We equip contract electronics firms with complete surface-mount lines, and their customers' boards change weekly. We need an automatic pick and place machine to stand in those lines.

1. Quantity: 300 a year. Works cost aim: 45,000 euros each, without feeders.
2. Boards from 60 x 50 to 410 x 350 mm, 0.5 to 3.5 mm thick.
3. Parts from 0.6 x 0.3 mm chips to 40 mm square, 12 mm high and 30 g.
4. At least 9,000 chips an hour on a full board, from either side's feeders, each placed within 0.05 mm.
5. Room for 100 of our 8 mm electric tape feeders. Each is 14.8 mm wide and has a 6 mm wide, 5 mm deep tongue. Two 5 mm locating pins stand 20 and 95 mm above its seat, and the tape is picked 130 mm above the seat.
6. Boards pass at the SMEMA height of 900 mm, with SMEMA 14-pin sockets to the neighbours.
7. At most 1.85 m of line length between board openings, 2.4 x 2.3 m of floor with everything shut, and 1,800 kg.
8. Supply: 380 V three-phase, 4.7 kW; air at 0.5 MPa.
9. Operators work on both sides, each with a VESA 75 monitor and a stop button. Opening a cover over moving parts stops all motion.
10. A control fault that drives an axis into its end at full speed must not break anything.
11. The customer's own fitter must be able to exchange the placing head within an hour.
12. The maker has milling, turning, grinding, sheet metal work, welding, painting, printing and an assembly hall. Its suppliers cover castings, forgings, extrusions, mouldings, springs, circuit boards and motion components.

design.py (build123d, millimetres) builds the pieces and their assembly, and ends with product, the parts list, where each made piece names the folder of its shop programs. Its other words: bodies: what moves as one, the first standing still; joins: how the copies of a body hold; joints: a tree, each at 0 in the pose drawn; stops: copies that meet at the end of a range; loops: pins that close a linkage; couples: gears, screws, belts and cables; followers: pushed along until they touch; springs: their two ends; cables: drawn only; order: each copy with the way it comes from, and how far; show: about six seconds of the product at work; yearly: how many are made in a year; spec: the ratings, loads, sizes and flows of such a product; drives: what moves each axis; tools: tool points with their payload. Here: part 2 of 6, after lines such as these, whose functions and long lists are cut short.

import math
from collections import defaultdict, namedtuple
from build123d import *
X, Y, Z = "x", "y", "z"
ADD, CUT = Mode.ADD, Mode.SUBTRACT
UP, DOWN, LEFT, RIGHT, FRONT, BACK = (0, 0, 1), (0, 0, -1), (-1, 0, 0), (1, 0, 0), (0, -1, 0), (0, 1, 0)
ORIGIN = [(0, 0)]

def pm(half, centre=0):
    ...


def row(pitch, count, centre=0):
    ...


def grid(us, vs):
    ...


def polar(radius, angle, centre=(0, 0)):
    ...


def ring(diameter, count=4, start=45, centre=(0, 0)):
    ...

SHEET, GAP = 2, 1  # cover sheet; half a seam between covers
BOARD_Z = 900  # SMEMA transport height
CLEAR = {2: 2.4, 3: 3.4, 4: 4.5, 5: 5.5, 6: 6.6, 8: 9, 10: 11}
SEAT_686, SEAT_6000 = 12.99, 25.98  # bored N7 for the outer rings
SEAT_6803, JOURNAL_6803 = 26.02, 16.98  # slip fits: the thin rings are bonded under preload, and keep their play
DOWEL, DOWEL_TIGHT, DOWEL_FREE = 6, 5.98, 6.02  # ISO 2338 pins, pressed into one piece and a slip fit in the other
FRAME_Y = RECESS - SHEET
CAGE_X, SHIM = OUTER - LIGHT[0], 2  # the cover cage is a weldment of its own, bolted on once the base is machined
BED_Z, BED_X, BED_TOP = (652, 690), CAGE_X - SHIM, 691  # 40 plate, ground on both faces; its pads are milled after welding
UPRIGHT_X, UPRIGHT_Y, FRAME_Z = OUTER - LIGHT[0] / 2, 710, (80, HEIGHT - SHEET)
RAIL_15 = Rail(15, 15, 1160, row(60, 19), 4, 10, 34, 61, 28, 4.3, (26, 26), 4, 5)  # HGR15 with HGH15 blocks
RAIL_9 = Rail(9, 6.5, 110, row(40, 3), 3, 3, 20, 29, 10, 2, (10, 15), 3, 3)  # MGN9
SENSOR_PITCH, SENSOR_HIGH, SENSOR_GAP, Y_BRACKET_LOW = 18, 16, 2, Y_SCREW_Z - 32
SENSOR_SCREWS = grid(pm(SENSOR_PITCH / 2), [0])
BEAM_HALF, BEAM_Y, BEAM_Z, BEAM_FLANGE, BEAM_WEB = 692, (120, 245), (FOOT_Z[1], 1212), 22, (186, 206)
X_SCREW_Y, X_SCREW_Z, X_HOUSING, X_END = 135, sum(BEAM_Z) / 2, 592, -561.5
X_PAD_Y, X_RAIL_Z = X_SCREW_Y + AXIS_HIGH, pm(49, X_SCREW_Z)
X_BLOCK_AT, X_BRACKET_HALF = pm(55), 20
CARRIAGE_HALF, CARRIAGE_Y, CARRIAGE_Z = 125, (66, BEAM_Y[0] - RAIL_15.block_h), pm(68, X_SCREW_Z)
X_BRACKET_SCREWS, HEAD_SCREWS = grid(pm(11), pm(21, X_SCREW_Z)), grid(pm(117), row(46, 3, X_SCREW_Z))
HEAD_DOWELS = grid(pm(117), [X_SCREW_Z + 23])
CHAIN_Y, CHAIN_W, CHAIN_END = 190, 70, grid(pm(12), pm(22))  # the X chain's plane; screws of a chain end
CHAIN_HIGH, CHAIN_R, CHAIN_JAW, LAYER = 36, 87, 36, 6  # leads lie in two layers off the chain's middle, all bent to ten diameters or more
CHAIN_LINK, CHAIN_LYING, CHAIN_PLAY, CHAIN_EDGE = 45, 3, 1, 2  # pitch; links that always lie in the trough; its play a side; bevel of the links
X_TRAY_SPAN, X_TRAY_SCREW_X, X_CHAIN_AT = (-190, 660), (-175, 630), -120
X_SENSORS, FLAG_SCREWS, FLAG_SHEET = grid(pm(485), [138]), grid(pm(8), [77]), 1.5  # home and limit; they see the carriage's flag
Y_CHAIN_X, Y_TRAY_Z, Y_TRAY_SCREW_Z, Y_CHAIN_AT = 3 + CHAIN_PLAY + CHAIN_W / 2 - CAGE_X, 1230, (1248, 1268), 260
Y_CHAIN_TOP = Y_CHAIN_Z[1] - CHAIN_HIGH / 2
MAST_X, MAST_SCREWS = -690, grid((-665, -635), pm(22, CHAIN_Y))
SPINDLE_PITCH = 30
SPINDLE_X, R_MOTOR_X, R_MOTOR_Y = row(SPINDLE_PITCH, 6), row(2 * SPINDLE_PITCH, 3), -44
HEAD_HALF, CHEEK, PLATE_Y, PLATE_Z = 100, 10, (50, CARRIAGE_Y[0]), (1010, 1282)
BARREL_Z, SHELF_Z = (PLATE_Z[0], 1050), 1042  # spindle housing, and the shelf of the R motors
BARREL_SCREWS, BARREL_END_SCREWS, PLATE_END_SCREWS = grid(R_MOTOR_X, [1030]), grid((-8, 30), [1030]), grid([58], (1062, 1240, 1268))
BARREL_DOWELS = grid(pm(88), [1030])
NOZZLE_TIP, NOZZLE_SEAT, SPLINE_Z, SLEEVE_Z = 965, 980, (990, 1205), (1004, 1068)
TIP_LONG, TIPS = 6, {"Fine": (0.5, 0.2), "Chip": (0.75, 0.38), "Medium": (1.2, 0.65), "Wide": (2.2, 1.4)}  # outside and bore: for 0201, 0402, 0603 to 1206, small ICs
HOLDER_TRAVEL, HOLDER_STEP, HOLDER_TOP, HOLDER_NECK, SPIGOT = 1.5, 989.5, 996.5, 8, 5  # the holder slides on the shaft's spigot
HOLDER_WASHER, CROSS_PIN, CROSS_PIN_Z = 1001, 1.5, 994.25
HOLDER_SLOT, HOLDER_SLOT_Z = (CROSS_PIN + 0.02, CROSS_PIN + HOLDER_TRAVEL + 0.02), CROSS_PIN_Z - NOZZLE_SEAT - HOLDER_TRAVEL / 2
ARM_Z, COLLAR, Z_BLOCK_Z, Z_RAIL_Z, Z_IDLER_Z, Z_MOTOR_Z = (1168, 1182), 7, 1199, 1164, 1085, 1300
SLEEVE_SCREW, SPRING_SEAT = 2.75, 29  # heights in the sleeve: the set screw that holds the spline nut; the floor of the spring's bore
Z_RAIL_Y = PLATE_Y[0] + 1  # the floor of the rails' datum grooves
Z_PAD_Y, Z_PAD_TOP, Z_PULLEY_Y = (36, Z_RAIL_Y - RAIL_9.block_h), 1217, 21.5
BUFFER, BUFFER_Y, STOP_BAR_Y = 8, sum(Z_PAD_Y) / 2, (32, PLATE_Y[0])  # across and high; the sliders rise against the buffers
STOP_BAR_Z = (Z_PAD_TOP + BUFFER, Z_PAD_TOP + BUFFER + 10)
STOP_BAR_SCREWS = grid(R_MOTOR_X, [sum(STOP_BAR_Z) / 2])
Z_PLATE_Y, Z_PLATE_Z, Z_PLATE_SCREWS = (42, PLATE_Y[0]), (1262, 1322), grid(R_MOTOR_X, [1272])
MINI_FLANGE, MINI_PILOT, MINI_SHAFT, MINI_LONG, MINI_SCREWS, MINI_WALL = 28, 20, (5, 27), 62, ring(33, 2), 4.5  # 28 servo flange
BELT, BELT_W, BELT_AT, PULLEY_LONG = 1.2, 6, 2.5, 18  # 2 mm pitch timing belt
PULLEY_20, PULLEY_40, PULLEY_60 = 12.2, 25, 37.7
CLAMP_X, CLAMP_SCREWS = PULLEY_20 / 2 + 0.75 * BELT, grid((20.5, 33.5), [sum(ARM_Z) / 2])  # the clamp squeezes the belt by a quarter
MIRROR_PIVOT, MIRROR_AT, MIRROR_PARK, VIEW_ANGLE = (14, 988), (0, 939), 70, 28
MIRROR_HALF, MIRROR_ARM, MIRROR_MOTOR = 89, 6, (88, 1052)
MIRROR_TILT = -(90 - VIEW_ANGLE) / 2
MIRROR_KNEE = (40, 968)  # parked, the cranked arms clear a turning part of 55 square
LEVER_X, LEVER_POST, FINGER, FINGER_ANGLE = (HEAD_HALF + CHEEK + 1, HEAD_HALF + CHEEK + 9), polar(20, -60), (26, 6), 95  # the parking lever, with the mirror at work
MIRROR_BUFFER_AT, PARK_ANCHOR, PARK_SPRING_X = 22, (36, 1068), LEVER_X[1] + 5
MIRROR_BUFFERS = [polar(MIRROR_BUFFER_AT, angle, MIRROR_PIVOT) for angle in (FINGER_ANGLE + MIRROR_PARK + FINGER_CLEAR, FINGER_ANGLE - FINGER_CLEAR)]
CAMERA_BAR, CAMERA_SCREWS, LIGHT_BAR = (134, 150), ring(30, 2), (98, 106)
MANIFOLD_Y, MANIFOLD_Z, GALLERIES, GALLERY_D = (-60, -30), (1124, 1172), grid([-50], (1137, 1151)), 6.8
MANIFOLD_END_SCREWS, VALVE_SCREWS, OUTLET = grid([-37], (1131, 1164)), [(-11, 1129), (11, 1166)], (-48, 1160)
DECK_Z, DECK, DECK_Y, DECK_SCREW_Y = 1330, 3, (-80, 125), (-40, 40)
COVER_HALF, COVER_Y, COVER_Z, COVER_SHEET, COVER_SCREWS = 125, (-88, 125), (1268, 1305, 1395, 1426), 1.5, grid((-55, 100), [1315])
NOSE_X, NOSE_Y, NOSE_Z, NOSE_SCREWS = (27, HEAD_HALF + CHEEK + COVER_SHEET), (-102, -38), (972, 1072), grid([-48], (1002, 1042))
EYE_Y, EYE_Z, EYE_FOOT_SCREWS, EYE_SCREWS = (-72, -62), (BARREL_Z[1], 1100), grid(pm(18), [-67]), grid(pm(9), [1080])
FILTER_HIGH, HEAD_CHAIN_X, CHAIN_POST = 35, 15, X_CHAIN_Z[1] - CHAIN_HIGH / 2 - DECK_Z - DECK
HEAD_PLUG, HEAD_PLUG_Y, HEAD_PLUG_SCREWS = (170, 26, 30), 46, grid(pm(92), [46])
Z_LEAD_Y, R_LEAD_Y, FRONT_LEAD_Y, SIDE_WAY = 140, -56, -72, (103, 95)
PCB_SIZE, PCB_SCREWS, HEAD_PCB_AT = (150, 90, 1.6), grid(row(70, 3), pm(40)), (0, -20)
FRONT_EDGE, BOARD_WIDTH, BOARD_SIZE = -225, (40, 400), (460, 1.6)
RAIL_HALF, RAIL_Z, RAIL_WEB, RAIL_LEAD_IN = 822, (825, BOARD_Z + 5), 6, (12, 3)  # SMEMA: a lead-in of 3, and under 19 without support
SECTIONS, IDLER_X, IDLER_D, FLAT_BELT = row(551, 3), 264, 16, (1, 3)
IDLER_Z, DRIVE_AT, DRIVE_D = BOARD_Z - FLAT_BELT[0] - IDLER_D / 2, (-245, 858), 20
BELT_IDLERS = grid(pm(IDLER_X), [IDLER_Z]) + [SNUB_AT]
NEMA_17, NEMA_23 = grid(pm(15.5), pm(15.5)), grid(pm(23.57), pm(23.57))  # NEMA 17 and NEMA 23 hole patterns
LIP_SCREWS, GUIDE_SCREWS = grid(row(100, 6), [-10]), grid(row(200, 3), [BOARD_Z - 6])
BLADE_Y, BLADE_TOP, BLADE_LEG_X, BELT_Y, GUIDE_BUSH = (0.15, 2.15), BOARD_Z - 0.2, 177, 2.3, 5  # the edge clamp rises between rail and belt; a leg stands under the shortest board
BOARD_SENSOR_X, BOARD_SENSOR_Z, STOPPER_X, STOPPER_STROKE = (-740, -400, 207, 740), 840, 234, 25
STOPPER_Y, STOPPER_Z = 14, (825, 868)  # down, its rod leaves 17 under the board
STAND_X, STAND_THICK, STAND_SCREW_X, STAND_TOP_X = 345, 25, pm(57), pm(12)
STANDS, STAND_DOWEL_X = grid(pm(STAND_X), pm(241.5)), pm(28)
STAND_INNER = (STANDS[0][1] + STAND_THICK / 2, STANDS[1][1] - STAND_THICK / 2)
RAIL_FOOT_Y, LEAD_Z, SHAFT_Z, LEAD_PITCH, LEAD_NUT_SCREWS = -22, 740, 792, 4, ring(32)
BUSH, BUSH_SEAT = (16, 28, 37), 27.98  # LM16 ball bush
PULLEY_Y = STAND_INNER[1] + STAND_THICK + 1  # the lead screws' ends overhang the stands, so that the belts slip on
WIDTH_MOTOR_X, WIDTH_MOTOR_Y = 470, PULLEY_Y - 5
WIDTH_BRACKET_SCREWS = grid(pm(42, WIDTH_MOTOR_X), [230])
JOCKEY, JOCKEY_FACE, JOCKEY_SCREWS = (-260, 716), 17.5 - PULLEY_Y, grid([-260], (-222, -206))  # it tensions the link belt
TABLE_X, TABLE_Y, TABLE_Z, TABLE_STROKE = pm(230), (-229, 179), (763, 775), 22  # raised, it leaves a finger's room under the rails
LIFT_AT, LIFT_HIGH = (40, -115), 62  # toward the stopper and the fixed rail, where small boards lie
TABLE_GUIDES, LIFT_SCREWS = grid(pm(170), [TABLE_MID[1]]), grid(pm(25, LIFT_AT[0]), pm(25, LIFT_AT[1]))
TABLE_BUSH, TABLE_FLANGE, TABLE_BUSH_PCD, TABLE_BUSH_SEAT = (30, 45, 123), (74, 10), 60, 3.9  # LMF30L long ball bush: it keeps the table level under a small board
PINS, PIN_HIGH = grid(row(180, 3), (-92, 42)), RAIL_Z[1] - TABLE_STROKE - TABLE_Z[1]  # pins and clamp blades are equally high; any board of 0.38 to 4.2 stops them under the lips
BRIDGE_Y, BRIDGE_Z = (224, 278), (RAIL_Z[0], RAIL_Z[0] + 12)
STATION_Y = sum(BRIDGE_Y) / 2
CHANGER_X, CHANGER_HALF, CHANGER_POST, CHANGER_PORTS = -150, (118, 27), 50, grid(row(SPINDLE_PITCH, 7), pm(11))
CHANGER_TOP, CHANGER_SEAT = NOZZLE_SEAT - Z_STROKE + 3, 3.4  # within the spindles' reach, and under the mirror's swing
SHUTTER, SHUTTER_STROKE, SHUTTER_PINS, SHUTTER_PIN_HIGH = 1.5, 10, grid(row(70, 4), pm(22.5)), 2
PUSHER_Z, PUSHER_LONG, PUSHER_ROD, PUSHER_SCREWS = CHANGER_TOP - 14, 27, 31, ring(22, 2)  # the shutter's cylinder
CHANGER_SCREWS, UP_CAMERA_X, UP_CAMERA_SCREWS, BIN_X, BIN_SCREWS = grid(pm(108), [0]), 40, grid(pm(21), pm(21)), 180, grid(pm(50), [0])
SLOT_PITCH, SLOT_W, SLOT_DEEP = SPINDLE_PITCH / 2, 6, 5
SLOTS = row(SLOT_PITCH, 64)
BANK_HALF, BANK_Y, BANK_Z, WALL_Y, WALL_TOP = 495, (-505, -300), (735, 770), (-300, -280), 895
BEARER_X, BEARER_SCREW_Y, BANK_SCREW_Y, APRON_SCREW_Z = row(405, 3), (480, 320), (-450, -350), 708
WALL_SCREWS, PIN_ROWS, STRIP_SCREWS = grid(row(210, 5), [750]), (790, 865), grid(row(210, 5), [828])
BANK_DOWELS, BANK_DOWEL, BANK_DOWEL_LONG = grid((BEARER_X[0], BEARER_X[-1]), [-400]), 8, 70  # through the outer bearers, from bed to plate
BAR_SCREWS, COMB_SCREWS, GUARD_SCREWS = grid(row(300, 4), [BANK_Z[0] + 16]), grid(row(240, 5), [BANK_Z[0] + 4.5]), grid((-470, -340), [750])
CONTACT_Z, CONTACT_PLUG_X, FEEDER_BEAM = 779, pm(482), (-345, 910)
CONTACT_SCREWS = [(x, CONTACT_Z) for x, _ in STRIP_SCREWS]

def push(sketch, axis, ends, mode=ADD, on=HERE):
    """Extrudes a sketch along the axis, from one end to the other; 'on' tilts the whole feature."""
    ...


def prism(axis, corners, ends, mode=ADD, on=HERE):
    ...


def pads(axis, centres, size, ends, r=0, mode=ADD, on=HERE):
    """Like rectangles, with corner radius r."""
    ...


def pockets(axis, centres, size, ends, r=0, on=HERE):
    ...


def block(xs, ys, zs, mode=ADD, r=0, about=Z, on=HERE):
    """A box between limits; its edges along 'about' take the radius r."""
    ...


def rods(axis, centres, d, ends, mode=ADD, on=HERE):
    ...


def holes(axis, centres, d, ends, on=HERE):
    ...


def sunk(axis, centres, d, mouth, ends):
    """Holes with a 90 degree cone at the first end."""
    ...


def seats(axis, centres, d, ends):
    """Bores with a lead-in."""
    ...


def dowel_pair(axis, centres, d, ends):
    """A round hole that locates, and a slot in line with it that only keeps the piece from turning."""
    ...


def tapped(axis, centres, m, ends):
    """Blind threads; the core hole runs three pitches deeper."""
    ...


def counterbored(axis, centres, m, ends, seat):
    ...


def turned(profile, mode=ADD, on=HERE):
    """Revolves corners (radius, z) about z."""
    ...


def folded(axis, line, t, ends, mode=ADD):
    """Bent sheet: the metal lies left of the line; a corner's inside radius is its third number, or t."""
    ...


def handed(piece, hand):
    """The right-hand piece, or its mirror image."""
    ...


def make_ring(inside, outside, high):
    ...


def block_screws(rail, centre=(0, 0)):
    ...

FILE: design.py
def make_carriage():
    with BuildPart() as part:
        block(pm(CARRIAGE_HALF), CARRIAGE_Y, CARRIAGE_Z, r=6, about=Y)
        pockets(Y, grid(pm(64), [X_SCREW_Z]), (78, 52), CARRIAGE_Y, 10)
        pockets(Y, grid([0], X_RAIL_Z), (60, 24), CARRIAGE_Y, 10)
        counterbored(Y, [p for c in grid(X_BLOCK_AT, X_RAIL_Z) for p in block_screws(RAIL_15, c)], 4, CARRIAGE_Y, CARRIAGE_Y[1] - 15.5)
        counterbored(Y, X_BRACKET_SCREWS, 6, CARRIAGE_Y, CARRIAGE_Y[1] - 18)
        tapped(Y, HEAD_SCREWS, 6, (CARRIAGE_Y[0], CARRIAGE_Y[0] + 16))
        holes(Y, HEAD_DOWELS, DOWEL_TIGHT, CARRIAGE_Y)
        holes(Z, FLAG_SCREWS, 3, (CARRIAGE_Z[1], X_RAIL_Z[1]))
    return part.part


FLAG_Z = BEAM_Z[1] + SENSOR_HIGH + SENSOR_GAP


def make_flag():
    zs = (FLAG_Z, FLAG_Z + FLAG_SHEET)
    with BuildPart() as part:
        block(pm(15), (CARRIAGE_Y[0] + 4, X_SENSORS[0][1] + 6), zs, r=3)
        holes(Z, FLAG_SCREWS, CLEAR[3], zs)
    return part.part


def make_x_tray():
    y0, y1 = pm(CHAIN_W / 2 + CHAIN_PLAY + SHEET, CHAIN_Y)
    with BuildPart() as part:
        folded(X, [(y0, 30), (y0, 0), (y1, 0), (y1, 30)], SHEET, X_TRAY_SPAN)
        holes(Z, grid(X_TRAY_SCREW_X, [CHAIN_Y]) + [(X_CHAIN_AT + u, CHAIN_Y + v) for u, v in CHAIN_END], CLEAR[5], (0, SHEET))
    return part.part


def make_y_tray():
    x0, x1 = -CAGE_X, Y_CHAIN_X + CHAIN_W / 2 + CHAIN_PLAY + 3
    with BuildPart() as part:
        folded(Y, [(x0, Y_TRAY_Z + 50), (x0, Y_TRAY_Z), (x1, Y_TRAY_Z), (x1, Y_TRAY_Z + 30)], 3, pm(UPRIGHT_Y + 15))
        holes(X, grid(pm(UPRIGHT_Y), Y_TRAY_SCREW_Z), CLEAR[5], (x0, x0 + 3))
        holes(Z, [(Y_CHAIN_X + v, Y_CHAIN_AT + u) for u, v in CHAIN_END], CLEAR[5], (Y_TRAY_Z, Y_TRAY_Z + 3))
    return part.part


def make_chain_mast():
    with BuildPart() as part:
        folded(Y, [(Y_CHAIN_X - CHAIN_W / 2, Y_CHAIN_TOP - 3), (MAST_X, Y_CHAIN_TOP - 3), (MAST_X, BEAM_Z[1]), (MAST_X + 70, BEAM_Z[1])], 3, pm(35, CHAIN_Y))
        holes(Z, MAST_SCREWS, CLEAR[5], pm(5, BEAM_Z[1]))
        holes(Z, [(Y_CHAIN_X + v, CHAIN_Y + u) for u, v in CHAIN_END], CLEAR[5], pm(5, Y_CHAIN_TOP))
    return part.part


def chain_section():
    with BuildSketch() as sketch:
        Rectangle(CHAIN_W, CHAIN_HIGH)
        chamfer(sketch.vertices(), CHAIN_EDGE)
    return sketch.sketch


def make_chain_end():
    with BuildPart() as part:
        block(pm(22), pm(CHAIN_W / 2), (0, 4))
        for y in pm(CHAIN_W / 2 - 2):
            prism(Y, [(-22, 0), (CHAIN_JAW, 0, 17), (CHAIN_JAW, CHAIN_HIGH, 17), (-22, CHAIN_HIGH)], pm(2, y))
        push(chain_section(), X, pm(CHAIN_JAW), Mode.INTERSECT, Pos(0, 0, CHAIN_HIGH / 2))
        holes(Z, CHAIN_END, CLEAR[5], (0, 4))
    return part.part


def make_chain():
    """The six links in the bend, and those that lie in the trough."""
    lying, flank = CHAIN_LYING * CHAIN_LINK, CHAIN_W / 2 - 4
    joints = [Rot(0, angle, 0) * Pos(CHAIN_R, 0, 0) for angle in row(30, 7)] + [Pos(-k * CHAIN_LINK, 0, -CHAIN_R) * Rot(0, 90, 0) for k in range(1, CHAIN_LYING)]
    with BuildPart() as part:
        with BuildSketch(Plane.YZ) as section:
            with Locations((0, CHAIN_R)):
                add(chain_section())
            Rectangle(2 * flank, 4 * CHAIN_R, mode=CUT)
        revolve(section.sketch, axis=Axis.Y, revolution_arc=180)
        push(Pos(0, -2 * CHAIN_R) * section.sketch_local, X, (-lying, 0))
        for link in [Rot(0, angle, 0) * Pos(CHAIN_R, 0, 0) for angle in row(30, 6)] + [Pos(x, 0, -CHAIN_R) * Rot(0, 90, 0) for x in row(CHAIN_LINK, CHAIN_LYING, -lying / 2)]:
            pads(Y, grid(pm(CHAIN_HIGH / 2 - 1.5), [0]), (2.5, 12), pm(flank), on=link)
        for joint, y in grid(joints[1:], pm(CHAIN_W / 2)):
            block(pm(CHAIN_HIGH / 2 + 1), pm(1, y), pm(0.6), CUT, on=joint)
            holes(Y, ORIGIN, 12, pm(1.5, y), joint)
    return part.part


# ---- Head
def tilted(centre, angle):
    """A place in the y-z plane, turned about x."""
    return Pos(0, *centre) * Rot(angle, 0, 0)


def side_view(place, points):
    return [tuple((place * Pos(0, u, v)).position)[1:] for u, v in points]


MIRROR_SWING = tilted(MIRROR_PIVOT, MIRROR_PARK)  # the arms' own place, parked
MIRROR_FACE = tilted((MIRROR_AT[0] - MIRROR_PIVOT[0], MIRROR_AT[1] - MIRROR_PIVOT[1]), MIRROR_TILT)  # the mirror on the arms
SIGHT = tilted(MIRROR_AT, VIEW_ANGLE)  # y runs from the mirror to the cameras
MIRROR_BAR_SCREWS, CAMERA_BAR_SCREWS, LIGHT_SCREWS = grid(pm(6), [-7]), grid([sum(CAMERA_BAR) / 2], pm(9)), grid([sum(LIGHT_BAR) / 2], (0, 10))
PARK_HOOK = side_view(MIRROR_SWING, [LEVER_POST])[0]


def moved(points, centre):
    return [(u + centre[0], v + centre[1]) for u, v in points]


def motor_seats(axis, centres, ends, seat):
    """Wide holes let a motor shift 0.75 each way, which sets its belt's tension."""
    screws = [p for c in centres for p in moved(MINI_SCREWS, c)]
    holes(axis, centres, MINI_PILOT + 1.5, ends)
    holes(axis, screws, 4.5, ends)
    holes(axis, screws, 8.5, (ends[0], seat))


def make_head_plate():
    with BuildPart() as part:
        ear = [(HEAD_HALF, PLATE_Z[0]), (HEAD_HALF, CARRIAGE_Z[0] + 8, 4.5), (CARRIAGE_HALF, CARRIAGE_Z[0] + 8, 4), (CARRIAGE_HALF, CARRIAGE_Z[1] - 8, 4), (HEAD_HALF, CARRIAGE_Z[1] - 8, 4.5), (HEAD_HALF, PLATE_Z[1])]
        prism(Y, ear + [(-p[0], *p[1:]) for p in ear[::-1]], PLATE_Y)
        pockets(Y, grid(pm(45), [1249]), (74, 18), PLATE_Y, 8)
        pockets(Y, grid(pm(45), [1066]), (74, 22), PLATE_Y, 8)
        pockets(Y, grid(SPINDLE_X, [Z_RAIL_Z]), (RAIL_9.width + 0.04, RAIL_9.length + 8), (PLATE_Y[0], Z_RAIL_Y), 3.5)
        holes(Y, HEAD_SCREWS, CLEAR[6], PLATE_Y)
        for pair in (HEAD_DOWELS, BARREL_DOWELS):
            dowel_pair(Y, pair, DOWEL_FREE, PLATE_Y)
        counterbored(Y, BARREL_SCREWS, 5, PLATE_Y[::-1], PLATE_Y[0] + 10)
        tapped(Y, grid(SPINDLE_X, [Z_RAIL_Z + z for z in RAIL_9.screws]), 3, (Z_RAIL_Y, Z_RAIL_Y + 8))
        tapped(Y, grid(SPINDLE_X, [Z_IDLER_Z]) + Z_PLATE_SCREWS + STOP_BAR_SCREWS, 4, (PLATE_Y[0], PLATE_Y[0] + 9))
        for side in (-1, 1):
            tapped(X, PLATE_END_SCREWS, 4, (side * HEAD_HALF, side * (HEAD_HALF - 9)))
    return part.part


def make_spindle_housing():
    low, high = BARREL_Z
    with BuildPart() as part:
        block(pm(HEAD_HALF), (-20, PLATE_Y[0]), BARREL_Z)
        block(pm(HEAD_HALF), (EYE_Y[0], -20), (SHELF_Z, high))
        seats(Z, grid(SPINDLE_X, [0]), SEAT_6803, (high, high - 5))
        seats(Z, grid(SPINDLE_X, [0]), SEAT_6803, (low, low + 5))
        holes(Z, grid(SPINDLE_X, [0]), 23, BARREL_Z)
        motor_seats(Z, grid(R_MOTOR_X, [R_MOTOR_Y]), (high, SHELF_Z), SHELF_Z + MINI_WALL)
        holes(Z, EYE_FOOT_SCREWS, CLEAR[3], (SHELF_Z, high))
        holes(Z, grid(pm(SPINDLE_PITCH), [R_LEAD_Y]), 10, (SHELF_Z, high))
        holes(Y, BARREL_DOWELS, DOWEL_TIGHT, (PLATE_Y[0], PLATE_Y[0] - 10))
        tapped(Y, BARREL_SCREWS, 5, (PLATE_Y[0], PLATE_Y[0] - 11))
        for side in (-1, 1):
            tapped(X, BARREL_END_SCREWS, 4, (side * HEAD_HALF, side * (HEAD_HALF - 8)))
    return part.part


def make_cheek(hand):
    """The left one also carries the mirror's motor, the right one its buffers and spring."""
    ends = (HEAD_HALF, HEAD_HALF + CHEEK)
    with BuildPart() as part:
        prism(X, [(-58, 990, 6), (-4, 972, 10), (60, 972, 10), (132, 980, 8), (150, 1000, 8), (108, 1076, 6), (PLATE_Y[0], 1076, 4.5), (PLATE_Y[0], 1226, 4.5), (PLATE_Y[1], 1226, 3), (PLATE_Y[1], DECK_Z),
                  (-55, DECK_Z), (-55, 1310, 6), (12, 1250, 20), (12, 1190, 10), (MANIFOLD_Y[0], 1174, 4), (MANIFOLD_Y[0], 1122, 4), (12, 1100, 10), (12, 1060, 10), (-58, 1052, 6)], ends)
        holes(X, BARREL_END_SCREWS + PLATE_END_SCREWS + MANIFOLD_END_SCREWS + side_view(SIGHT, CAMERA_BAR_SCREWS), CLEAR[4], ends)
        holes(X, side_view(SIGHT, LIGHT_SCREWS), CLEAR[3], ends)
        block(ends, pm(7.5, GALLERIES[0][0]), (GALLERIES[0][1] - 7.5, GALLERIES[1][1] + 7.5), CUT, 7.5, X)
        holes(X, NOSE_SCREWS, 3, ends)
        seats(X, [MIRROR_PIVOT], SEAT_686, (HEAD_HALF, HEAD_HALF + 5))
        holes(X, [MIRROR_PIVOT], 11, ends)
        tapped(Z, grid([HEAD_HALF + CHEEK / 2], DECK_SCREW_Y), 4, (DECK_Z, DECK_Z - 9))
        if hand < 0:
            motor_seats(X, [MIRROR_MOTOR], ends[::-1], HEAD_HALF + MINI_WALL)
        else:
            holes(X, MIRROR_BUFFERS + [PARK_ANCHOR], 3, ends)
    return handed(part.part, hand)


def make_sleeve():
    long, flange = SLEEVE_Z[1] - SLEEVE_Z[0], BARREL_Z[0] - SLEEVE_Z[0]
    with BuildPart() as part:
        turned([(7.5, 0), (11, 0), (11, flange - 0.5), (9.9, flange - 0.5), (9.9, flange), (JOURNAL_6803 / 2, flange), (JOURNAL_6803 / 2, long - 0.5), (8, long), (4.75, long), (4.75, SPRING_SEAT),
                (3.25, SPRING_SEAT), (3.25, 25), (7.01, 25), (7.01, 0.5)])
        holes(X, [(0, SLEEVE_SCREW)], 3, (0, 11))
    return part.part


def make_spline_shaft():
    """Its top end is ground 0.02 under size for the bearings, its foot to a spigot for the holder."""
    (low, top), shoulder = SPLINE_Z, HOLDER_WASHER + 1
    with BuildPart() as part:
        turned([(1.25, low), (SPIGOT / 2 - 0.3, low), (SPIGOT / 2, low + 0.3), (SPIGOT / 2, shoulder), (3, shoulder), (3, ARM_Z[0]), (2.99, ARM_Z[0]), (2.99, top), (1.25, top)])
        pockets(Z, grid([0], pm(3)), (1.3, 1.4), (SLEEVE_Z[0] - 2, ARM_Z[0] - 20))
        holes(Y, [(0, CROSS_PIN_Z)], CROSS_PIN - 0.02, pm(SPIGOT))
    return part.part


def make_spline_nut():
    with BuildPart() as part:
        turned([(0, 0), (7, 0), (7, 24.5), (6.5, 25), (0, 25)])
        holes(Z, ORIGIN, 6.06, (0, 25))
        pads(Z, grid([0], pm(3)), (1.24, 1.3), (0, 25))  # its rows of balls
    return part.part


def pulley_hub(d):
    return max(d, 13)


def make_pulley(d, bore):
    """A timing pulley; it and its belt are drawn smooth, at the tips of the teeth"""
    nose, rim, hub = (bore + 2.6) / 2, d / 2 + 1.5, pulley_hub(d) / 2
    with BuildPart() as part:
        turned([(bore / 2, 0), (nose, 0), (nose, 1), (rim, 1), (rim, 2), (d / 2, 2), (d / 2, 9), (rim, 9), (rim, 10), (hub, 10), (hub, PULLEY_LONG), (bore / 2, PULLEY_LONG)])
        holes(X, [(0, 14)], 3, (0, hub))
    return part.part


def make_belt(wheels, thick, wide):
    """A closed belt round wheels (u, v, diameter), listed anticlockwise. One that lies outside the loop has a negative diameter, taken over the belt."""
    def loop(grow):
        with BuildSketch() as sketch:
            with BuildLine():
                normals = [math.degrees(math.atan2(b[1] - a[1], b[0] - a[0]) - math.acos((a[2] - b[2]) / 2 / math.dist(a[:2], b[:2]))) for a, b in zip(wheels, wheels[1:] + wheels[:1])]
                for a, b, before, after in zip(wheels, wheels[1:] + wheels[:1], normals[-1:] + normals[:-1], normals):
                    wrap = (after - before) % math.copysign(360, a[2])
                    ThreePointArc(*[polar(a[2] / 2 + grow, before + wrap * k / 2, a[:2]) for k in range(3)])
                    Line(polar(a[2] / 2 + grow, after, a[:2]), polar(b[2] / 2 + grow, after, b[:2]))
            make_face()
        return sketch.sketch

    with BuildPart() as part:
        extrude(loop(thick), amount=wide, dir=UP)
        extrude(loop(0), amount=wide, dir=UP, mode=CUT)
    return part.part


def make_mini_servo():
    with BuildPart() as part:
        pads(Z, ORIGIN, (MINI_FLANGE, MINI_FLANGE), (0, -MINI_LONG), 1)
        rods(Z, ORIGIN, MINI_PILOT, (0, 2))
        pads(Z, ORIGIN, (16, 9), (-MINI_LONG, -MINI_LONG - 6), 1)  # keyed socket for motor and encoder
        holes(Z, MINI_SCREWS, 3, (0, -6))
        holes(Z, ORIGIN, MINI_SHAFT[0] + 0.06, (2, -30))
    return part.part


def make_idler_stud(stand, wide, thread):
    with BuildPart() as part:
        rods(Z, ORIGIN, 4, (-thread, stand + wide))
        prism(Z, ring(8, 6, 0), (0, stand - 0.05))
        rods(Z, ORIGIN, 7, (stand + wide + 0.05, stand + wide + 1.5))
        rods(Z, ORIGIN, 4, (stand + wide, stand + wide + 1))
    return part.part


def make_idler(d, stand, wide, rim):
    with BuildPart() as part:
        lip = wide / 9
        turned([(2.03, stand), (d / 2 + rim, stand), (d / 2 + rim, stand + lip), (d / 2, stand + lip), (d / 2, stand + wide - lip), (d / 2 + rim, stand + wide - lip), (d / 2 + rim, stand + wide), (2.03, stand + wide)])
    return part.part


def z_block_screws():
    return [(v, u) for u, v in block_screws(RAIL_9, (Z_BLOCK_Z, 0))]


def make_slider():
    low, high = ARM_Z
    with BuildPart() as part:
        prism(Z, [(-10, -10, 9.9), (10, -10, 9.9), (10, 6, 4), (CLAMP_X, 12, 4), (CLAMP_X, Z_PAD_Y[1]), (-5, Z_PAD_Y[1]), (-5, 14, 4), (-10, 6, 4)], ARM_Z)
        block(pm(11), Z_PAD_Y, (high, Z_PAD_TOP))
        block((PULLEY_20 / 2, CLAMP_X), (Z_PULLEY_Y + 2, Z_PULLEY_Y + 9), ARM_Z, CUT)  # the belt lies here
        seats(Z, ORIGIN, SEAT_686, (high, high - 5))
        seats(Z, ORIGIN, SEAT_686, (low, low + 5))
        holes(Z, ORIGIN, 11, ARM_Z)
        holes(Y, z_block_screws(), CLEAR[3], Z_PAD_Y)
        tapped(X, CLAMP_SCREWS, 2, (CLAMP_X, CLAMP_X - 6))
    return part.part


def make_belt_clamp():
    with BuildPart() as part:
        block((CLAMP_X, CLAMP_X + 2), (16.5, 37.5), (ARM_Z[0] + 1, ARM_Z[1] - 1), r=1.5, about=X)
        holes(X, CLAMP_SCREWS, CLEAR[2], (CLAMP_X, CLAMP_X + 2))
    return part.part


def make_collar():
    with BuildPart() as part:
        turned([(3, 0), (4, 0), (4, 1), (6, 1), (6, COLLAR), (3, COLLAR)])
        holes(X, [(0, 4)], 3, (0, 6))
    return part.part


SPRING_Z = (SLEEVE_Z[0] + SPRING_SEAT, ARM_Z[0] - COLLAR)
Coil = namedtuple("Coil", "wire outer coils free fitted")
RETURN_SPRING = Coil(0.6, 8.4, 68, 208, SPRING_Z[1] - SPRING_Z[0])  # 3.3 to 6.1 N, 340 to 620 MPa, guided by shaft and sleeve: it lifts the 1.4 N spindle when power fails
HOLDER_SPRING = Coil(0.4, 6.4, 3, 10.5, HOLDER_WASHER - HOLDER_TOP)  # 2.4 to 3 N of placing force
POST_NECK = 2
PARK_SPRING = Coil(0.7, 8.7, 32, 36, round(math.dist(PARK_HOOK, PARK_ANCHOR) - POST_NECK, 1))  # 0.11 Nm parks the mirror against 0.07 Nm of weight


def make_coil(coil):
    return make_ring(coil.outer - 2 * coil.wire, coil.outer, coil.fitted)


def make_nozzle_holder():
    """The cross pin in its slots turns it and keeps it on the spigot."""
    step, top, floor = (z - NOZZLE_SEAT for z in (HOLDER_STEP, HOLDER_TOP, SPLINE_Z[0] - HOLDER_TRAVEL))
    neck, bore = HOLDER_NECK / 2, SPIGOT / 2 + 0.01
    with BuildPart() as part:
        turned([(4, 0), (6, 0), (6, step), (neck, step), (neck, top - 0.3), (neck - 0.3, top), (bore, top), (bore, floor), (3.5, floor), (3.5, 0.5)])
        pockets(X, [(0, HOLDER_SLOT_Z)], HOLDER_SLOT, pm(HOLDER_NECK), HOLDER_SLOT[0] / 2)
    return part.part


def make_nozzle(large):
    """The body for a ceramic tip; or the large cup, which at 0.8 bar of vacuum holds 4 N, for parts to 30 g."""
    tip = NOZZLE_TIP - NOZZLE_SEAT
    mouth = [(1.25, tip + 3), (4, tip + 3), (4, tip), (5, tip), (5, -3)] if large else [(1.25, tip + TIP_LONG), (2, tip + TIP_LONG), (3, -3)]
    with BuildPart() as part:
        turned(mouth + [(7, -3), (7, 0), (3.47, 0), (3.47, 3.5), (2.7, 3.5), (2.7, 5), (3.47, 5), (3.47, 7.5), (3, 8), (1.25, 8)])
    return part.part


def make_tip(size):
    outside, bore = (d / 2 for d in TIPS[size])
    with BuildPart() as part:
        turned([(bore, 0), (outside, 0), (outside, 1), (1.75, TIP_LONG - 1), (1.75, TIP_LONG), (1.23, TIP_LONG), (1.23, TIP_LONG + 3), (0.8, TIP_LONG + 3), (0.8, TIP_LONG - 1), (bore, 1)])
    return part.part


def make_dowel(d, long):
    with BuildPart() as part:
        turned([(0, 0), (0.45 * d, 0), (d / 2, 0.2 * d), (d / 2, long - 0.2 * d), (0.45 * d, long), (0, long)])
    return part.part


def make_buffer():
    with BuildPart() as part:
        turned([(0, -6), (1.5, -6), (1.5, 0), (BUFFER / 2, 0), (BUFFER / 2, BUFFER, 0.5), (0, BUFFER)])
    return part.part


def make_stop_bar():
    with BuildPart() as part:
        block(pm(88), STOP_BAR_Y, STOP_BAR_Z)
        holes(Y, STOP_BAR_SCREWS, CLEAR[4], STOP_BAR_Y)
        holes(Z, grid(SPINDLE_X, [BUFFER_Y]), 3, STOP_BAR_Z)
    return part.part


def make_o_ring():
    with BuildPart() as part:
        Torus(3.2, 0.5)
    return part.part


def make_swivel():
    with BuildPart() as part:
        turned([(2.98, -10), (6, -10), (6, 6), (4.5, 7), (4.5, 14), (2, 14), (2, 4), (1.25, 4), (1.25, 0), (2.98, 0)])
    return part.part


def make_z_plate():
    with BuildPart() as part:
        block(pm(HEAD_HALF - 1), Z_PLATE_Y, Z_PLATE_Z, r=3, about=Y)
        motor_seats(Y, grid(SPINDLE_X, [Z_MOTOR_Z]), Z_PLATE_Y, Z_PLATE_Y[1] - MINI_WALL)
        holes(Y, Z_PLATE_SCREWS, CLEAR[4], Z_PLATE_Y)
    return part.part


def make_mirror_bar():
    with BuildPart() as part:
        block(pm(MIRROR_HALF), pm(11), (-11, -3))
        for side in (-1, 1):
            tapped(X, MIRROR_BAR_SCREWS, 3, (side * MIRROR_HALF, side * (MIRROR_HALF - 7)))
    return part.part


def make_mirror():
    with BuildPart() as part:
        block(pm(MIRROR_HALF - 1), pm(15), (-3, 0))  # tilted, it spans the 25 mm field
    return part.part


def make_mirror_arm():
    foot = side_view(MIRROR_FACE, [(-11, -11), (11, -11), (11, 2)])
    knee, = side_view(MIRROR_SWING.inverse(), [MIRROR_KNEE])
    with BuildPart() as part:
        prism(X, [(*foot[0], 3), (*foot[1], 3), (*foot[2], 6), (9, 7, 7), (-9, 9, 7), (*knee, 8)], (0, MIRROR_ARM))
        holes(X, ORIGIN, 6, (0, MIRROR_ARM))
        holes(X, side_view(MIRROR_FACE, MIRROR_BAR_SCREWS), CLEAR[3], (0, MIRROR_ARM))
    return part.part


def make_mirror_shaft():
    shoulder, end = HEAD_HALF - MIRROR_HALF, 39
    with BuildPart() as part:
        turned([(0, 0), (2.6, 0), (3.015, 0.5), (3.015, MIRROR_ARM), (4, MIRROR_ARM), (4, shoulder), (3.003, shoulder), (3.003, end - 0.5), (2.5, end), (0, end)])
    return part.part


def make_park_lever():
    """Its finger lies along +x and swings between the two buffers."""
    (reach, wide), thick, post = FINGER, LEVER_X[1] - LEVER_X[0], (Rot(0, 0, -FINGER_ANGLE) * Pos(*LEVER_POST)).position
    with BuildPart() as part:
        prism(Z, [(reach, -wide / 2, 2), (reach, wide / 2, 2), (11, wide / 2, 4), (6, 8, 3), (-6, 8, 3), (post.X - 7, post.Y + 1, 4), (post.X - 1, post.Y - 7, 4), (6, -8, 6), (11, -wide / 2, 4)], (0, thick))
        holes(Z, ORIGIN, 6.02, (0, thick))
        holes(Z, [(post.X, post.Y)], 3, (0, thick))
        holes(Y, [(0, thick / 2)], 3, (0, 8))
    return part.part


def make_spring_post(neck_at):
    """The spring's hook lies round its neck."""
    with BuildPart() as part:
        turned([(0, -6), (1.5, -6), (1.5, 0), (2.5, 0), (2.5, neck_at - 4.5), (POST_NECK / 2, neck_at - 4.5), (POST_NECK / 2, neck_at + 4.5), (2.5, neck_at + 4.5), (2.5, neck_at + 6), (0, neck_at + 6)])
    return part.part


def make_camera_bar():
    with BuildPart() as part:
        block(pm(HEAD_HALF), CAMERA_BAR, pm(16))
        holes(Y, grid(SPINDLE_X, [0]), 20.5, CAMERA_BAR)
        holes(Y, [p for x in SPINDLE_X for p in moved(CAMERA_SCREWS, (x, 0))], CLEAR[3], CAMERA_BAR)
        tapped(Z, grid(pm(60), [sum(CAMERA_BAR) / 2]), 3, (16, 10))
        for side in (-1, 1):
            tapped(X, CAMERA_BAR_SCREWS, 4, (side * HEAD_HALF, side * (HEAD_HALF - 7)))
    return part.part


def make_head_camera():
    with BuildPart() as part:
        pads(Y, ORIGIN, (27, 27), (0, 35), 1)
        rods(Y, ORIGIN, 20, (-52, 0))
        holes(Y, ORIGIN, 15, (-52, -50))
        rods(Y, ORIGIN, 9, (35, 41))  # keyed socket
        holes(Y, CAMERA_SCREWS, 3, (0, 6))
    return part.part


def make_camera_cover():
    with BuildPart() as part:
        folded(X, [(CAMERA_BAR[0], 16), (CAMERA_BAR[1] + 56, 16), (CAMERA_BAR[1] + 56, -18)], COVER_SHEET, pm(HEAD_HALF - 2))
        holes(Z, grid(pm(60), [sum(CAMERA_BAR) / 2]), CLEAR[3], (16, 18))
    return part.part


def make_light_bar():
    """A ring of LEDs round each lens shines by the mirror on the part's underside."""
    face = LIGHT_BAR[0]
    with BuildPart() as part:
        block(pm(HEAD_HALF), LIGHT_BAR, pm(15))
        holes(Y, grid(SPINDLE_X, [0]), 21, LIGHT_BAR)
        holes(Y, grid(SPINDLE_X, [0]), 28, (face, face + 1))
        for side in (-1, 1):
            holes(X, LIGHT_SCREWS, 3, (side * HEAD_HALF, side * (HEAD_HALF - 7)))
    return part.part


MANIFOLD_SECTION = [(MANIFOLD_Y[0], MANIFOLD_Z[0]), (MANIFOLD_Y[1], MANIFOLD_Z[0]), (MANIFOLD_Y[1], MANIFOLD_Z[1]), (MANIFOLD_Y[0], MANIFOLD_Z[1])]


def make_manifold():
    """Extruded with its two galleries: vacuum below, blow-off air above."""
    face, top = MANIFOLD_Y[0], MANIFOLD_Z[1]
    with BuildPart() as part:
        prism(X, MANIFOLD_SECTION, pm(HEAD_HALF))
        holes(X, GALLERIES, GALLERY_D, pm(HEAD_HALF))
        holes(Y, [(x, z) for x in SPINDLE_X for _, z in GALLERIES], 2, (face, GALLERIES[0][0]))
        holes(Y, grid(SPINDLE_X, [OUTLET[1]]), 2, (face, OUTLET[0]))
        holes(Z, grid(SPINDLE_X, [OUTLET[0]]), 5, (top, top - 7))
        holes(Z, grid(SPINDLE_X, [OUTLET[0]]), 4.2, (top, OUTLET[1] - 2))
        tapped(Y, [p for x in SPINDLE_X for p in moved(VALVE_SCREWS, (x, 0))], 3, (face, face + 6))
        for side in (-1, 1):
            holes(X, GALLERIES, 8, (side * HEAD_HALF, side * (HEAD_HALF - 8)))
            tapped(X, MANIFOLD_END_SCREWS, 4, (side * HEAD_HALF, side * (HEAD_HALF - 8)))
    return part.part


def make_valve():
    with BuildPart() as part:
        block(pm(14.5), (-11, 0), (1125, 1170), r=1, about=Y)
        holes(Y, VALVE_SCREWS, CLEAR[3], (-11, 0))
        holes(Y, [(0, z) for _, z in GALLERIES + [OUTLET]], 2, (-6, 0))
        holes(Z, [(0, -6)], 2, (GALLERIES[0][1], OUTLET[1]))
    return part.part


def make_valve_coil():
    with BuildPart() as part:
        prism(X, [(-11, 1137), (-11, 1160), (-34, 1178, 2), (-46, 1162, 2), (-24, 1137)], pm(7.5))
    return part.part


def make_fitting(m, tube, across, high):
    """A push-in fitting; without a tube, a plug."""
    r, way = across / 2, m / 2 - 1.25
    with BuildPart() as part:
        turned([(way, -5), (m / 2, -5), (m / 2, 0), (r, 0), (r, high), (tube / 2, high), (tube / 2, high - 11), (way, high - 11)] if tube else [(0, -5), (m / 2, -5), (m / 2, 0), (r, 0), (r, high), (0, high)])
    return part.part


def make_eye_bracket():
    with BuildPart() as part:
        block(pm(24), EYE_Y, EYE_Z, r=2, about=Y)
        holes(Y, EYE_SCREWS, CLEAR[3], EYE_Y)
        tapped(Z, EYE_FOOT_SCREWS, 3, (EYE_Z[0], EYE_Z[0] + 9))
    return part.part


def make_fiducial_camera():
    axis = [(0, EYE_Y[0] - 15)]
    with BuildPart() as part:
        pads(Z, axis, (30, 30), (1054, 1098), 2)
        rods(Z, axis, 9, (1098, 1104))  # keyed socket
        rods(Z, axis, 28, (1010, 1054))
        rods(Z, axis, 44, (978, 1010))  # ring light
        holes(Z, axis, 20, (978, 990))
        holes(Y, EYE_SCREWS, 3, (EYE_Y[0], EYE_Y[0] - 7))
    return part.part

def make_nose():
    """Covers the R motors; the left one is the same piece upside down."""
    (x0, x1), (y0, y1), half, t = NOSE_X, NOSE_Y, (NOSE_Z[1] - NOSE_Z[0]) / 2, COVER_SHEET
    with BuildPart() as part:
        folded(Z, [(x0, y0 + 27), (x0, y0), (x1, y0), (x1, y1)], t, pm(half - 3))
        folded(X, [(y0 + 27, half), (y0, half), (y0, -half), (y0 + 27, -half)], t, (x0 + 3, x1 - 3))
        holes(X, moved(NOSE_SCREWS, (0, -sum(NOSE_Z) / 2)), CLEAR[3], (x1, x1 - t))
    return part.part


def make_deck():
    half, top = COVER_HALF - COVER_SHEET, DECK_Z + DECK
    with BuildPart() as part:
        folded(Y, [(half, COVER_Z[1]), (half, top), (-half, top), (-half, COVER_Z[1])], DECK, DECK_Y)
        block(pm(50, HEAD_CHAIN_X), (DECK_Y[1], CHAIN_Y + CHAIN_W / 2), (DECK_Z, top))
        pockets(Z, grid(SPINDLE_X[2:5], [Z_LEAD_Y - 2]), (10, 18), (DECK_Z, top), 5)  # ways for the leads
        pockets(Z, [(0, FRONT_LEAD_Y)], (170, 8), (DECK_Z, top), 4)
        pockets(Z, [SIDE_WAY], (14, 54), (DECK_Z, top), 7)
        holes(Z, HEAD_PLUG_SCREWS, 3, (DECK_Z, top))
        holes(Z, grid(pm(HEAD_HALF + CHEEK / 2), DECK_SCREW_Y), CLEAR[4], (DECK_Z, top))
        holes(Z, moved(PCB_SCREWS, HEAD_PCB_AT), 4.2, (DECK_Z, top))
        holes(Z, moved(CHAIN_END, (HEAD_CHAIN_X, CHAIN_Y)), CLEAR[5], (DECK_Z, top))
        holes(X, COVER_SCREWS, 3, pm(half))
    return part.part


def cover_line():
    _, low, shoulder, top = COVER_Z
    right = [(COVER_HALF, low), (COVER_HALF, shoulder, 6), (COVER_HALF - top + shoulder, top, 6)]
    return right + [(-p[0], *p[1:]) for p in right[::-1]]


def make_head_cover():
    with BuildPart() as part:
        folded(Y, cover_line(), COVER_SHEET, (COVER_Y[0] + COVER_SHEET, COVER_Y[1]))
        holes(X, COVER_SCREWS, CLEAR[3], pm(COVER_HALF))
    return part.part


def make_cover_face():
    with BuildPart() as part:
        shoulders = [(*p[:2], p[2] + COVER_SHEET) for p in cover_line()[1:-1]]
        prism(Y, [(COVER_HALF, COVER_Z[0], 6), *shoulders, (-COVER_HALF, COVER_Z[0], 6)], (COVER_Y[0], COVER_Y[0] + COVER_SHEET))
    return part.part


def make_io_board():
    with BuildPart() as part:
        pads(Z, ORIGIN, PCB_SIZE[:2], (0, PCB_SIZE[2]))
        holes(Z, PCB_SCREWS, 3.2, (0, PCB_SIZE[2]))
    return part.part


def make_head_plug():
    """Leads and air tubes part here, so that the head comes off as one module."""
    wide, deep, high = HEAD_PLUG
    with BuildPart() as part:
        pads(Z, [(0, HEAD_PLUG_Y)], (wide + 28, deep), (0, 3), 3)
        pads(Z, [(0, HEAD_PLUG_Y)], (wide, deep), (3, high), 2)
        holes(Z, HEAD_PLUG_SCREWS, CLEAR[3], (0, 3))
    return part.part


# ---- Conveyor
def rail_profile():
    low, top = RAIL_Z
    grooves = [p for z in (832, 847, 872) for p in ((0, z), (-1, z + 0.5), (-1, z + 1.5), (0, z + 2))]
    return [(0, low), *grooves, (0, top), (-14, top), (-14, top - 8), (-RAIL_WEB, top - 8), (-RAIL_WEB, low + 8), (-30, low + 8), (-30, low)]


def make_conveyor_rail():
    """Front and rear are the same piece, turned half round."""
    (low, top), (long, wide) = RAIL_Z, RAIL_LEAD_IN
    with BuildPart() as part:
        prism(X, rail_profile(), pm(RAIL_HALF))
        for side in (-1, 1):
            prism(Z, [(side * RAIL_HALF, 0), (side * RAIL_HALF, -wide), (side * (RAIL_HALF - long), 0)], (top - 8, top), CUT)
        holes(Z, [(s * STAND_X + x, RAIL_FOOT_Y) for s in (-1, 1) for x in STAND_TOP_X], CLEAR[5], (low, low + 8))
        for centre in SECTIONS:
            holes(Y, moved(BELT_IDLERS, (centre, 0)), 4, (0, -RAIL_WEB))
            holes(Y, moved([DRIVE_AT], (centre, 0)), 22.5, (0, -RAIL_WEB))
            sunk(Y, moved(NEMA_17, (centre + DRIVE_AT[0], DRIVE_AT[1])), CLEAR[3], 6.8, (0, -RAIL_WEB))
            holes(Y, moved(GUIDE_SCREWS, (centre, 0)), 3, (0, -RAIL_WEB))
            holes(Z, moved(LIP_SCREWS, (centre, 0)), 3, (top, top - 8))
        holes(Y, grid([x + dx for x in BOARD_SENSOR_X + (STOPPER_X,) for dx in pm(SENSOR_PITCH / 2)], [BOARD_SENSOR_Z]), 3, (0, -RAIL_WEB))
    return part.part


def make_lip():
    with BuildPart() as part:
        block(pm(RAIL_HALF - SECTIONS[-1]), (-16, 3), (0, 2), r=2)
        holes(Z, LIP_SCREWS, CLEAR[3], (0, 2))
    return part.part


def make_clamp_blade():
    """It hangs on the belt guide's bushes until the table lifts it by its legs, and pinches the board's edge under the lip."""
    low, waist, rise = BLADE_TOP - PIN_HIGH, BLADE_TOP - 22, RAIL_Z[1] - BLADE_TOP + 0.4
    side = [(BLADE_LEG_X - 15, waist, 6), (BLADE_LEG_X - 15, low, 2), (BLADE_LEG_X + 15, low, 2), (BLADE_LEG_X + 15, waist, 6), (TABLE_X[1], waist, 2), (TABLE_X[1], BLADE_TOP - 2), (TABLE_X[1] - 6, BLADE_TOP)]
    with BuildPart() as part:
        prism(Y, side + [(-p[0], *p[1:]) for p in side[::-1]], BLADE_Y)
        pockets(Y, moved(GUIDE_SCREWS, (0, -rise / 2 - 0.1)), (GUIDE_BUSH + 0.2, GUIDE_BUSH + 0.2 + rise), BLADE_Y, GUIDE_BUSH / 2 + 0.1)
    return part.part


def make_belt_guide():
    top, ys = BOARD_Z - FLAT_BELT[0], (BELT_Y + FLAT_BELT[1], BELT_Y)
    with BuildPart() as part:
        block(pm(240), ys, (top - 10, top), r=2, about=Y)
        sunk(Y, GUIDE_SCREWS, CLEAR[3], 6.8, ys)
    return part.part


def make_board_sensor():
    """Its lens looks up at the board."""
    with BuildPart() as part:
        block(pm(13), (0, 4), pm(6), r=2, about=Y)
        block(pm(5), (4, 22), pm(6))
        rods(Z, [(0, 16)], 8, (6, 8))
        holes(Y, SENSOR_SCREWS, CLEAR[3], (0, 4))
    return part.part


def make_belt_pulley():
    r = DRIVE_D / 2
    with BuildPart() as part:
        turned([(2.5, 1.2), (r + 1, 1.2), (r + 1, 2.1), (r, 2.1), (r, 5.5), (r + 1, 5.5), (r + 1, 6.5), (6.5, 6.5), (6.5, 17.5), (6, PULLEY_LONG), (2.5, PULLEY_LONG)])
        holes(X, [(0, 14)], 3, (0, 6.5))
    return part.part


def make_stepper(size, long, pilot, pattern, m, shaft):
    with BuildPart() as part:
        pads(Z, ORIGIN, (size, size), (0, -long), 3)
        rods(Z, ORIGIN, pilot, (0, 1.6))
        block(pm(8), (size / 2 - 1, size / 2 + 6), (-long, 10 - long))  # keyed socket
        holes(Z, pattern, m, (0, -6))
        holes(Z, ORIGIN, shaft + 0.06, (1.6, -25))
    return part.part


def make_stopper():
    with BuildPart() as part:
        block(pm(13), (0, 4), pm(7, BOARD_SENSOR_Z))
        block(pm(5.5), (4, STOPPER_Y), pm(7, BOARD_SENSOR_Z))
        block(pm(5.5), pm(7, STOPPER_Y), STOPPER_Z)
        block(pm(8), pm(7, STOPPER_Y), (BOARD_SENSOR_Z + 7, STOPPER_Z[1]))
        holes(Y, grid(pm(SENSOR_PITCH / 2), [BOARD_SENSOR_Z]), CLEAR[3], (0, 4))
        holes(Z, [(0, STOPPER_Y)], 6.06, (STOPPER_Z[0] + 3, STOPPER_Z[1]))
    return part.part


def make_stand():
    """Its +y face looks toward the board."""
    low, top, ys = BED_Z[1], RAIL_Z[0], pm(STAND_THICK / 2)
    with BuildPart() as part:
        side = [(66, low), (66, low + 20), (42, low + 20, 8.5), (34, top, 3)]
        prism(Y, side + [(-p[0], *p[1:]) for p in side[::-1]], ys)
        seats(Y, [(0, LEAD_Z)], SEAT_6000, (ys[1], ys[1] - 8))
        holes(Y, [(0, LEAD_Z)], 22, ys)
        seats(Y, [(0, SHAFT_Z)], BUSH[0], (ys[1], ys[1] - 18))
        holes(Y, [(0, SHAFT_Z)], 10, ys)
        holes(Z, grid(STAND_SCREW_X, [0]), CLEAR[8], (low, low + 20))
        holes(Z, grid(STAND_DOWEL_X, [0]), DOWEL_FREE, (low, low + 12))
        tapped(Z, grid(STAND_TOP_X, [FRONT_EDGE + RAIL_FOOT_Y - STANDS[0][1]]), 5, (top, top - 11))
    return part.part


def make_rail_carriage():
    with BuildPart() as part:
        block(pm(32), (0, 30), (BED_Z[1] + SENSOR_HIGH + SENSOR_GAP, RAIL_Z[0]), r=4, about=Y)
        seats(Y, [(0, SHAFT_Z)], BUSH_SEAT, (30, 0))
        seats(Y, [(0, LEAD_Z)], 22, (30, 0))
        tapped(Y, moved(LEAD_NUT_SCREWS, (0, LEAD_Z)), 4, (30, 20))
        tapped(Z, grid(STAND_TOP_X, [-RAIL_FOOT_Y]), 5, (RAIL_Z[0], RAIL_Z[0] - 11))
    return part.part


def make_lead_screw():
    face = STAND_INNER[1]
    with BuildPart() as part:
        for d, half in ((16, face - 3), (14, face), (10, face + 10), (8, PULLEY_Y + PULLEY_LONG)):
            rods(Y, ORIGIN, d, pm(half))
    return part.part


def make_lead_nut():
    with BuildPart() as part:
        rods(Y, ORIGIN, 42, (0, 6))
        rods(Y, ORIGIN, 21.96, (-24, 0))
        holes(Y, ORIGIN, 16.06, (-24, 6))
        holes(Y, LEAD_NUT_SCREWS, CLEAR[4], (0, 6))
    return part.part


def make_width_bracket():
    ys = (WIDTH_MOTOR_Y, WIDTH_MOTOR_Y + 3)
    with BuildPart() as part:
        folded(X, [(ys[0] - 32, BED_Z[1]), (ys[1], BED_Z[1]), (ys[1], LEAD_Z + 34)], 3, pm(54, WIDTH_MOTOR_X))
        holes(Y, [(WIDTH_MOTOR_X, LEAD_Z)], 38.5, ys)
        holes(Y, moved(NEMA_23, (WIDTH_MOTOR_X, LEAD_Z)), CLEAR[4], ys)
        pockets(Z, WIDTH_BRACKET_SCREWS, (12, CLEAR[6]), pm(3, BED_Z[1]), CLEAR[6] / 2)  # slots set the belt's tension
    return part.part


def make_jockey_bracket():
    with BuildPart() as part:
        folded(X, [(JOCKEY_FACE, JOCKEY[1] + 14), (JOCKEY_FACE, BED_Z[1]), (JOCKEY_FACE + 42, BED_Z[1])], 3, pm(14, JOCKEY[0]))
        pockets(Y, [JOCKEY], (4.2, 14), pm(3, JOCKEY_FACE), 2.1)  # the slot sets the belt's tension
        holes(Z, JOCKEY_SCREWS, CLEAR[6], pm(3, BED_Z[1]))
    return part.part


def make_table():
    with BuildPart() as part:
        block(TABLE_X, TABLE_Y, TABLE_Z, r=10)
        sunk(Z, TABLE_GUIDES, CLEAR[10], 22.5, TABLE_Z[::-1])
        sunk(Z, [LIFT_AT], CLEAR[8], 18, TABLE_Z[::-1])
    return part.part


def make_lift_cylinder():
    with BuildPart() as part:
        pads(Z, ORIGIN, (64, 64), (0, LIFT_HIGH), 5)
        counterbored(Z, moved(LIFT_SCREWS, (-LIFT_AT[0], -LIFT_AT[1])), 6, (LIFT_HIGH, 0), LIFT_HIGH - 12)
        holes(Z, ORIGIN, 20.06, (10, LIFT_HIGH))
        rods(X, grid([0], (12, 50)), 11, (32, 50))  # push-in fittings with throttles
    return part.part


def make_tapped_rod(d, ends, m=8, deep=18):
    with BuildPart() as part:
        rods(Z, ORIGIN, d, ends)
        holes(Z, ORIGIN, m, (ends[1], ends[1] - deep))
    return part.part


def make_flanged_bush():
    (bore, outside, long), (across, thick) = TABLE_BUSH, TABLE_FLANGE
    with BuildPart() as part:
        turned([(bore / 2 + 0.02, thick - long), (outside / 2 - 0.02, thick - long), (outside / 2 - 0.02, 0), (across / 2, 0), (across / 2, thick), (bore / 2 + 0.02, thick)])
        counterbored(Z, ring(TABLE_BUSH_PCD), 6, (thick, 0), TABLE_BUSH_SEAT)
    return part.part


def make_support_pin():
    with BuildPart() as part:
        turned([(0, 0), (10, 0), (10, 10), (4, 16), (4, PIN_HIGH - 8), (1.5, PIN_HIGH), (0, PIN_HIGH)])
    return part.part


def make_magnet():
    with BuildPart() as part:
        rods(Z, ORIGIN, 12, (0, 3))
    return part.part


def make_work_board():
    with BuildPart() as part:
        block(pm(BOARD_SIZE[0] / 2), pm(BOARD_WIDTH[1] / 2), (0, BOARD_SIZE[1]), r=3)
    return part.part


# ---- Stations behind the conveyor
def make_bridge():
    with BuildPart() as part:
        block(pm(STAND_X + 34), BRIDGE_Y, BRIDGE_Z)
        holes(Z, bridge_screws(), CLEAR[5], BRIDGE_Z)
        holes(Z, [(UP_CAMERA_X, STATION_Y)], 33, BRIDGE_Z)
        holes(Z, moved(UP_CAMERA_SCREWS, (UP_CAMERA_X, STATION_Y)), CLEAR[4], BRIDGE_Z)
        holes(Z, moved(CHANGER_SCREWS, (CHANGER_X, STATION_Y)), 5, BRIDGE_Z)
        holes(Z, moved(BIN_SCREWS, (BIN_X, STATION_Y)), 4, BRIDGE_Z)
    return part.part


def bridge_screws():
    return [(s * STAND_X + x, STANDS[1][1] - (FRONT_EDGE + RAIL_FOOT_Y - STANDS[0][1])) for s in (-1, 1) for x in STAND_TOP_X]


def make_changer():
    low, (half_x, half_y) = BRIDGE_Z[1] + CHANGER_POST, CHANGER_HALF
    with BuildPart() as part:
        block(pm(half_x), pm(half_y), (low, CHANGER_TOP), r=4)
        seats(Z, CHANGER_PORTS, 14.5, (CHANGER_TOP, CHANGER_TOP - CHANGER_SEAT))
        holes(Z, CHANGER_PORTS, 10.5, (CHANGER_TOP, low))
        counterbored(Z, CHANGER_SCREWS, 5, (CHANGER_TOP, low), CHANGER_TOP - 6)
        tapped(Z, SHUTTER_PINS, 3, (CHANGER_TOP, CHANGER_TOP - 7))
        tapped(X, moved(PUSHER_SCREWS, (0, PUSHER_Z)), 3, (-half_x, 8 - half_x))
    return part.part


def make_shutter():
    """Drawn open. Shut, the narrow ends of its keyholes lie over the nozzles' flanges and strip them off the rising spindles."""
    (half_x, half_y), zs = CHANGER_HALF, (CHANGER_TOP, CHANGER_TOP + SHUTTER)
    tab = -half_x - PUSHER_ROD
    with BuildPart() as part:
        folded(Y, [(tab, PUSHER_Z - 7), (tab, CHANGER_TOP), (half_x + 4, CHANGER_TOP)], SHUTTER, pm(half_y))
        holes(Z, CHANGER_PORTS, 15, zs)
        pockets(Z, moved(CHANGER_PORTS, (SHUTTER_STROKE / 2 + 1, 0)), (SHUTTER_STROKE + 12.6, 12.6), zs, 6.3)
        pockets(Z, moved(SHUTTER_PINS, (SHUTTER_STROKE / 2, 0)), (SHUTTER_STROKE + 5.2, 4.2), zs, 2.1)
        holes(X, [(0, PUSHER_Z)], CLEAR[3], (tab, tab - SHUTTER))
    return part.part


def make_shutter_pin():
    with BuildPart() as part:
        turned([(0, -5), (1.5, -5), (1.5, 0), (2, 0), (2, SHUTTER_PIN_HIGH), (3.5, SHUTTER_PIN_HIGH), (3.5, SHUTTER_PIN_HIGH + 3), (0, SHUTTER_PIN_HIGH + 3)])
        prism(Z, ring(2.9, 6, 0), (SHUTTER_PIN_HIGH + 3, SHUTTER_PIN_HIGH + 1), CUT)
    return part.part


def make_pusher():
    with BuildPart() as part:
        pads(Z, ORIGIN, (25, 25), (0, PUSHER_LONG), 2)
        counterbored(Z, ring(22, 2, 135), 3, (PUSHER_LONG, 0), PUSHER_LONG - 3.5)
        holes(Z, ORIGIN, 6.06, (5, PUSHER_LONG))
        rods(Y, grid([0], (6, 20)), 8, (12.5, 24))  # push-in fittings with throttles
    return part.part


def make_up_camera():
    with BuildPart() as part:
        pads(Z, ORIGIN, (54, 54), (0, 60), 3)
        pockets(Z, ORIGIN, (46, 46), (48, 60), 3)
        rods(Z, ORIGIN, 32, (-75, 0))
        rods(Z, ORIGIN, 10, (-81, -75))  # keyed socket
        holes(Z, UP_CAMERA_SCREWS, 4, (0, 9))
    return part.part


def make_bin():
    with BuildPart() as part:
        folded(X, [(-25, 35), (-25, 0), (25, 0), (25, 35)], 1, pm(68))
        folded(Y, [(-70, 35), (-70, 0), (70, 0), (70, 35)], 1, pm(23))
        holes(Z, BIN_SCREWS, CLEAR[4], (0, 1))
    return part.part


# ---- Feeder bases
def make_bearer():
    low, top = BED_Z[1], BANK_Z[0]
    with BuildPart() as part:
        block(pm(20), (-FRAME_Y, WALL_Y[1]), (low, top))
        counterbored(Z, [(0, -y) for y in BEARER_SCREW_Y], 8, (top, low), low + 28)
        holes(Z, [(0, BANK_DOWELS[0][1])], BANK_DOWEL + 0.02, (low, top))
        tapped(Z, grid([0], BANK_SCREW_Y), 6, (top, top - 13))
        tapped(Y, [(0, APRON_SCREW_Z)], 5, (-FRAME_Y, 11 - FRAME_Y))
    return part.part


def make_feeder_plate():
    low, top = BANK_Z
    with BuildPart() as part:
        block(pm(BANK_HALF), BANK_Y, BANK_Z)
        pockets(Z, grid(SLOTS, [sum(BANK_Y) / 2]), (SLOT_W, 300), (top, top - SLOT_DEEP))
        counterbored(Z, grid(BEARER_X, BANK_SCREW_Y), 6, (top, low), low + 20)
        dowel_pair(Z, BANK_DOWELS, BANK_DOWEL + 0.02, (low, low + 15))
        tapped(Y, WALL_SCREWS, 6, (BANK_Y[1], BANK_Y[1] - 16))
        tapped(Y, BAR_SCREWS, 5, (BANK_Y[0], BANK_Y[0] + 13))
        for side in (-1, 1):
            tapped(X, GUARD_SCREWS, 5, (side * BANK_HALF, side * (BANK_HALF - 11)))
    return part.part


def make_feeder_wall():
    with BuildPart() as part:
        block(pm(BANK_HALF), WALL_Y, (BANK_Z[0], WALL_TOP))
        sunk(Y, grid(SLOTS, PIN_ROWS), 5, 8, WALL_Y)  # for the feeders' locating pins
        counterbored(Y, WALL_SCREWS, 6, WALL_Y[::-1], WALL_Y[1] - 7)
        tapped(Y, STRIP_SCREWS + CONTACT_SCREWS, 3, (WALL_Y[0], WALL_Y[0] + 8))
        holes(Y, grid(CONTACT_PLUG_X, [CONTACT_Z]), 8.5, WALL_Y)
    return part.part
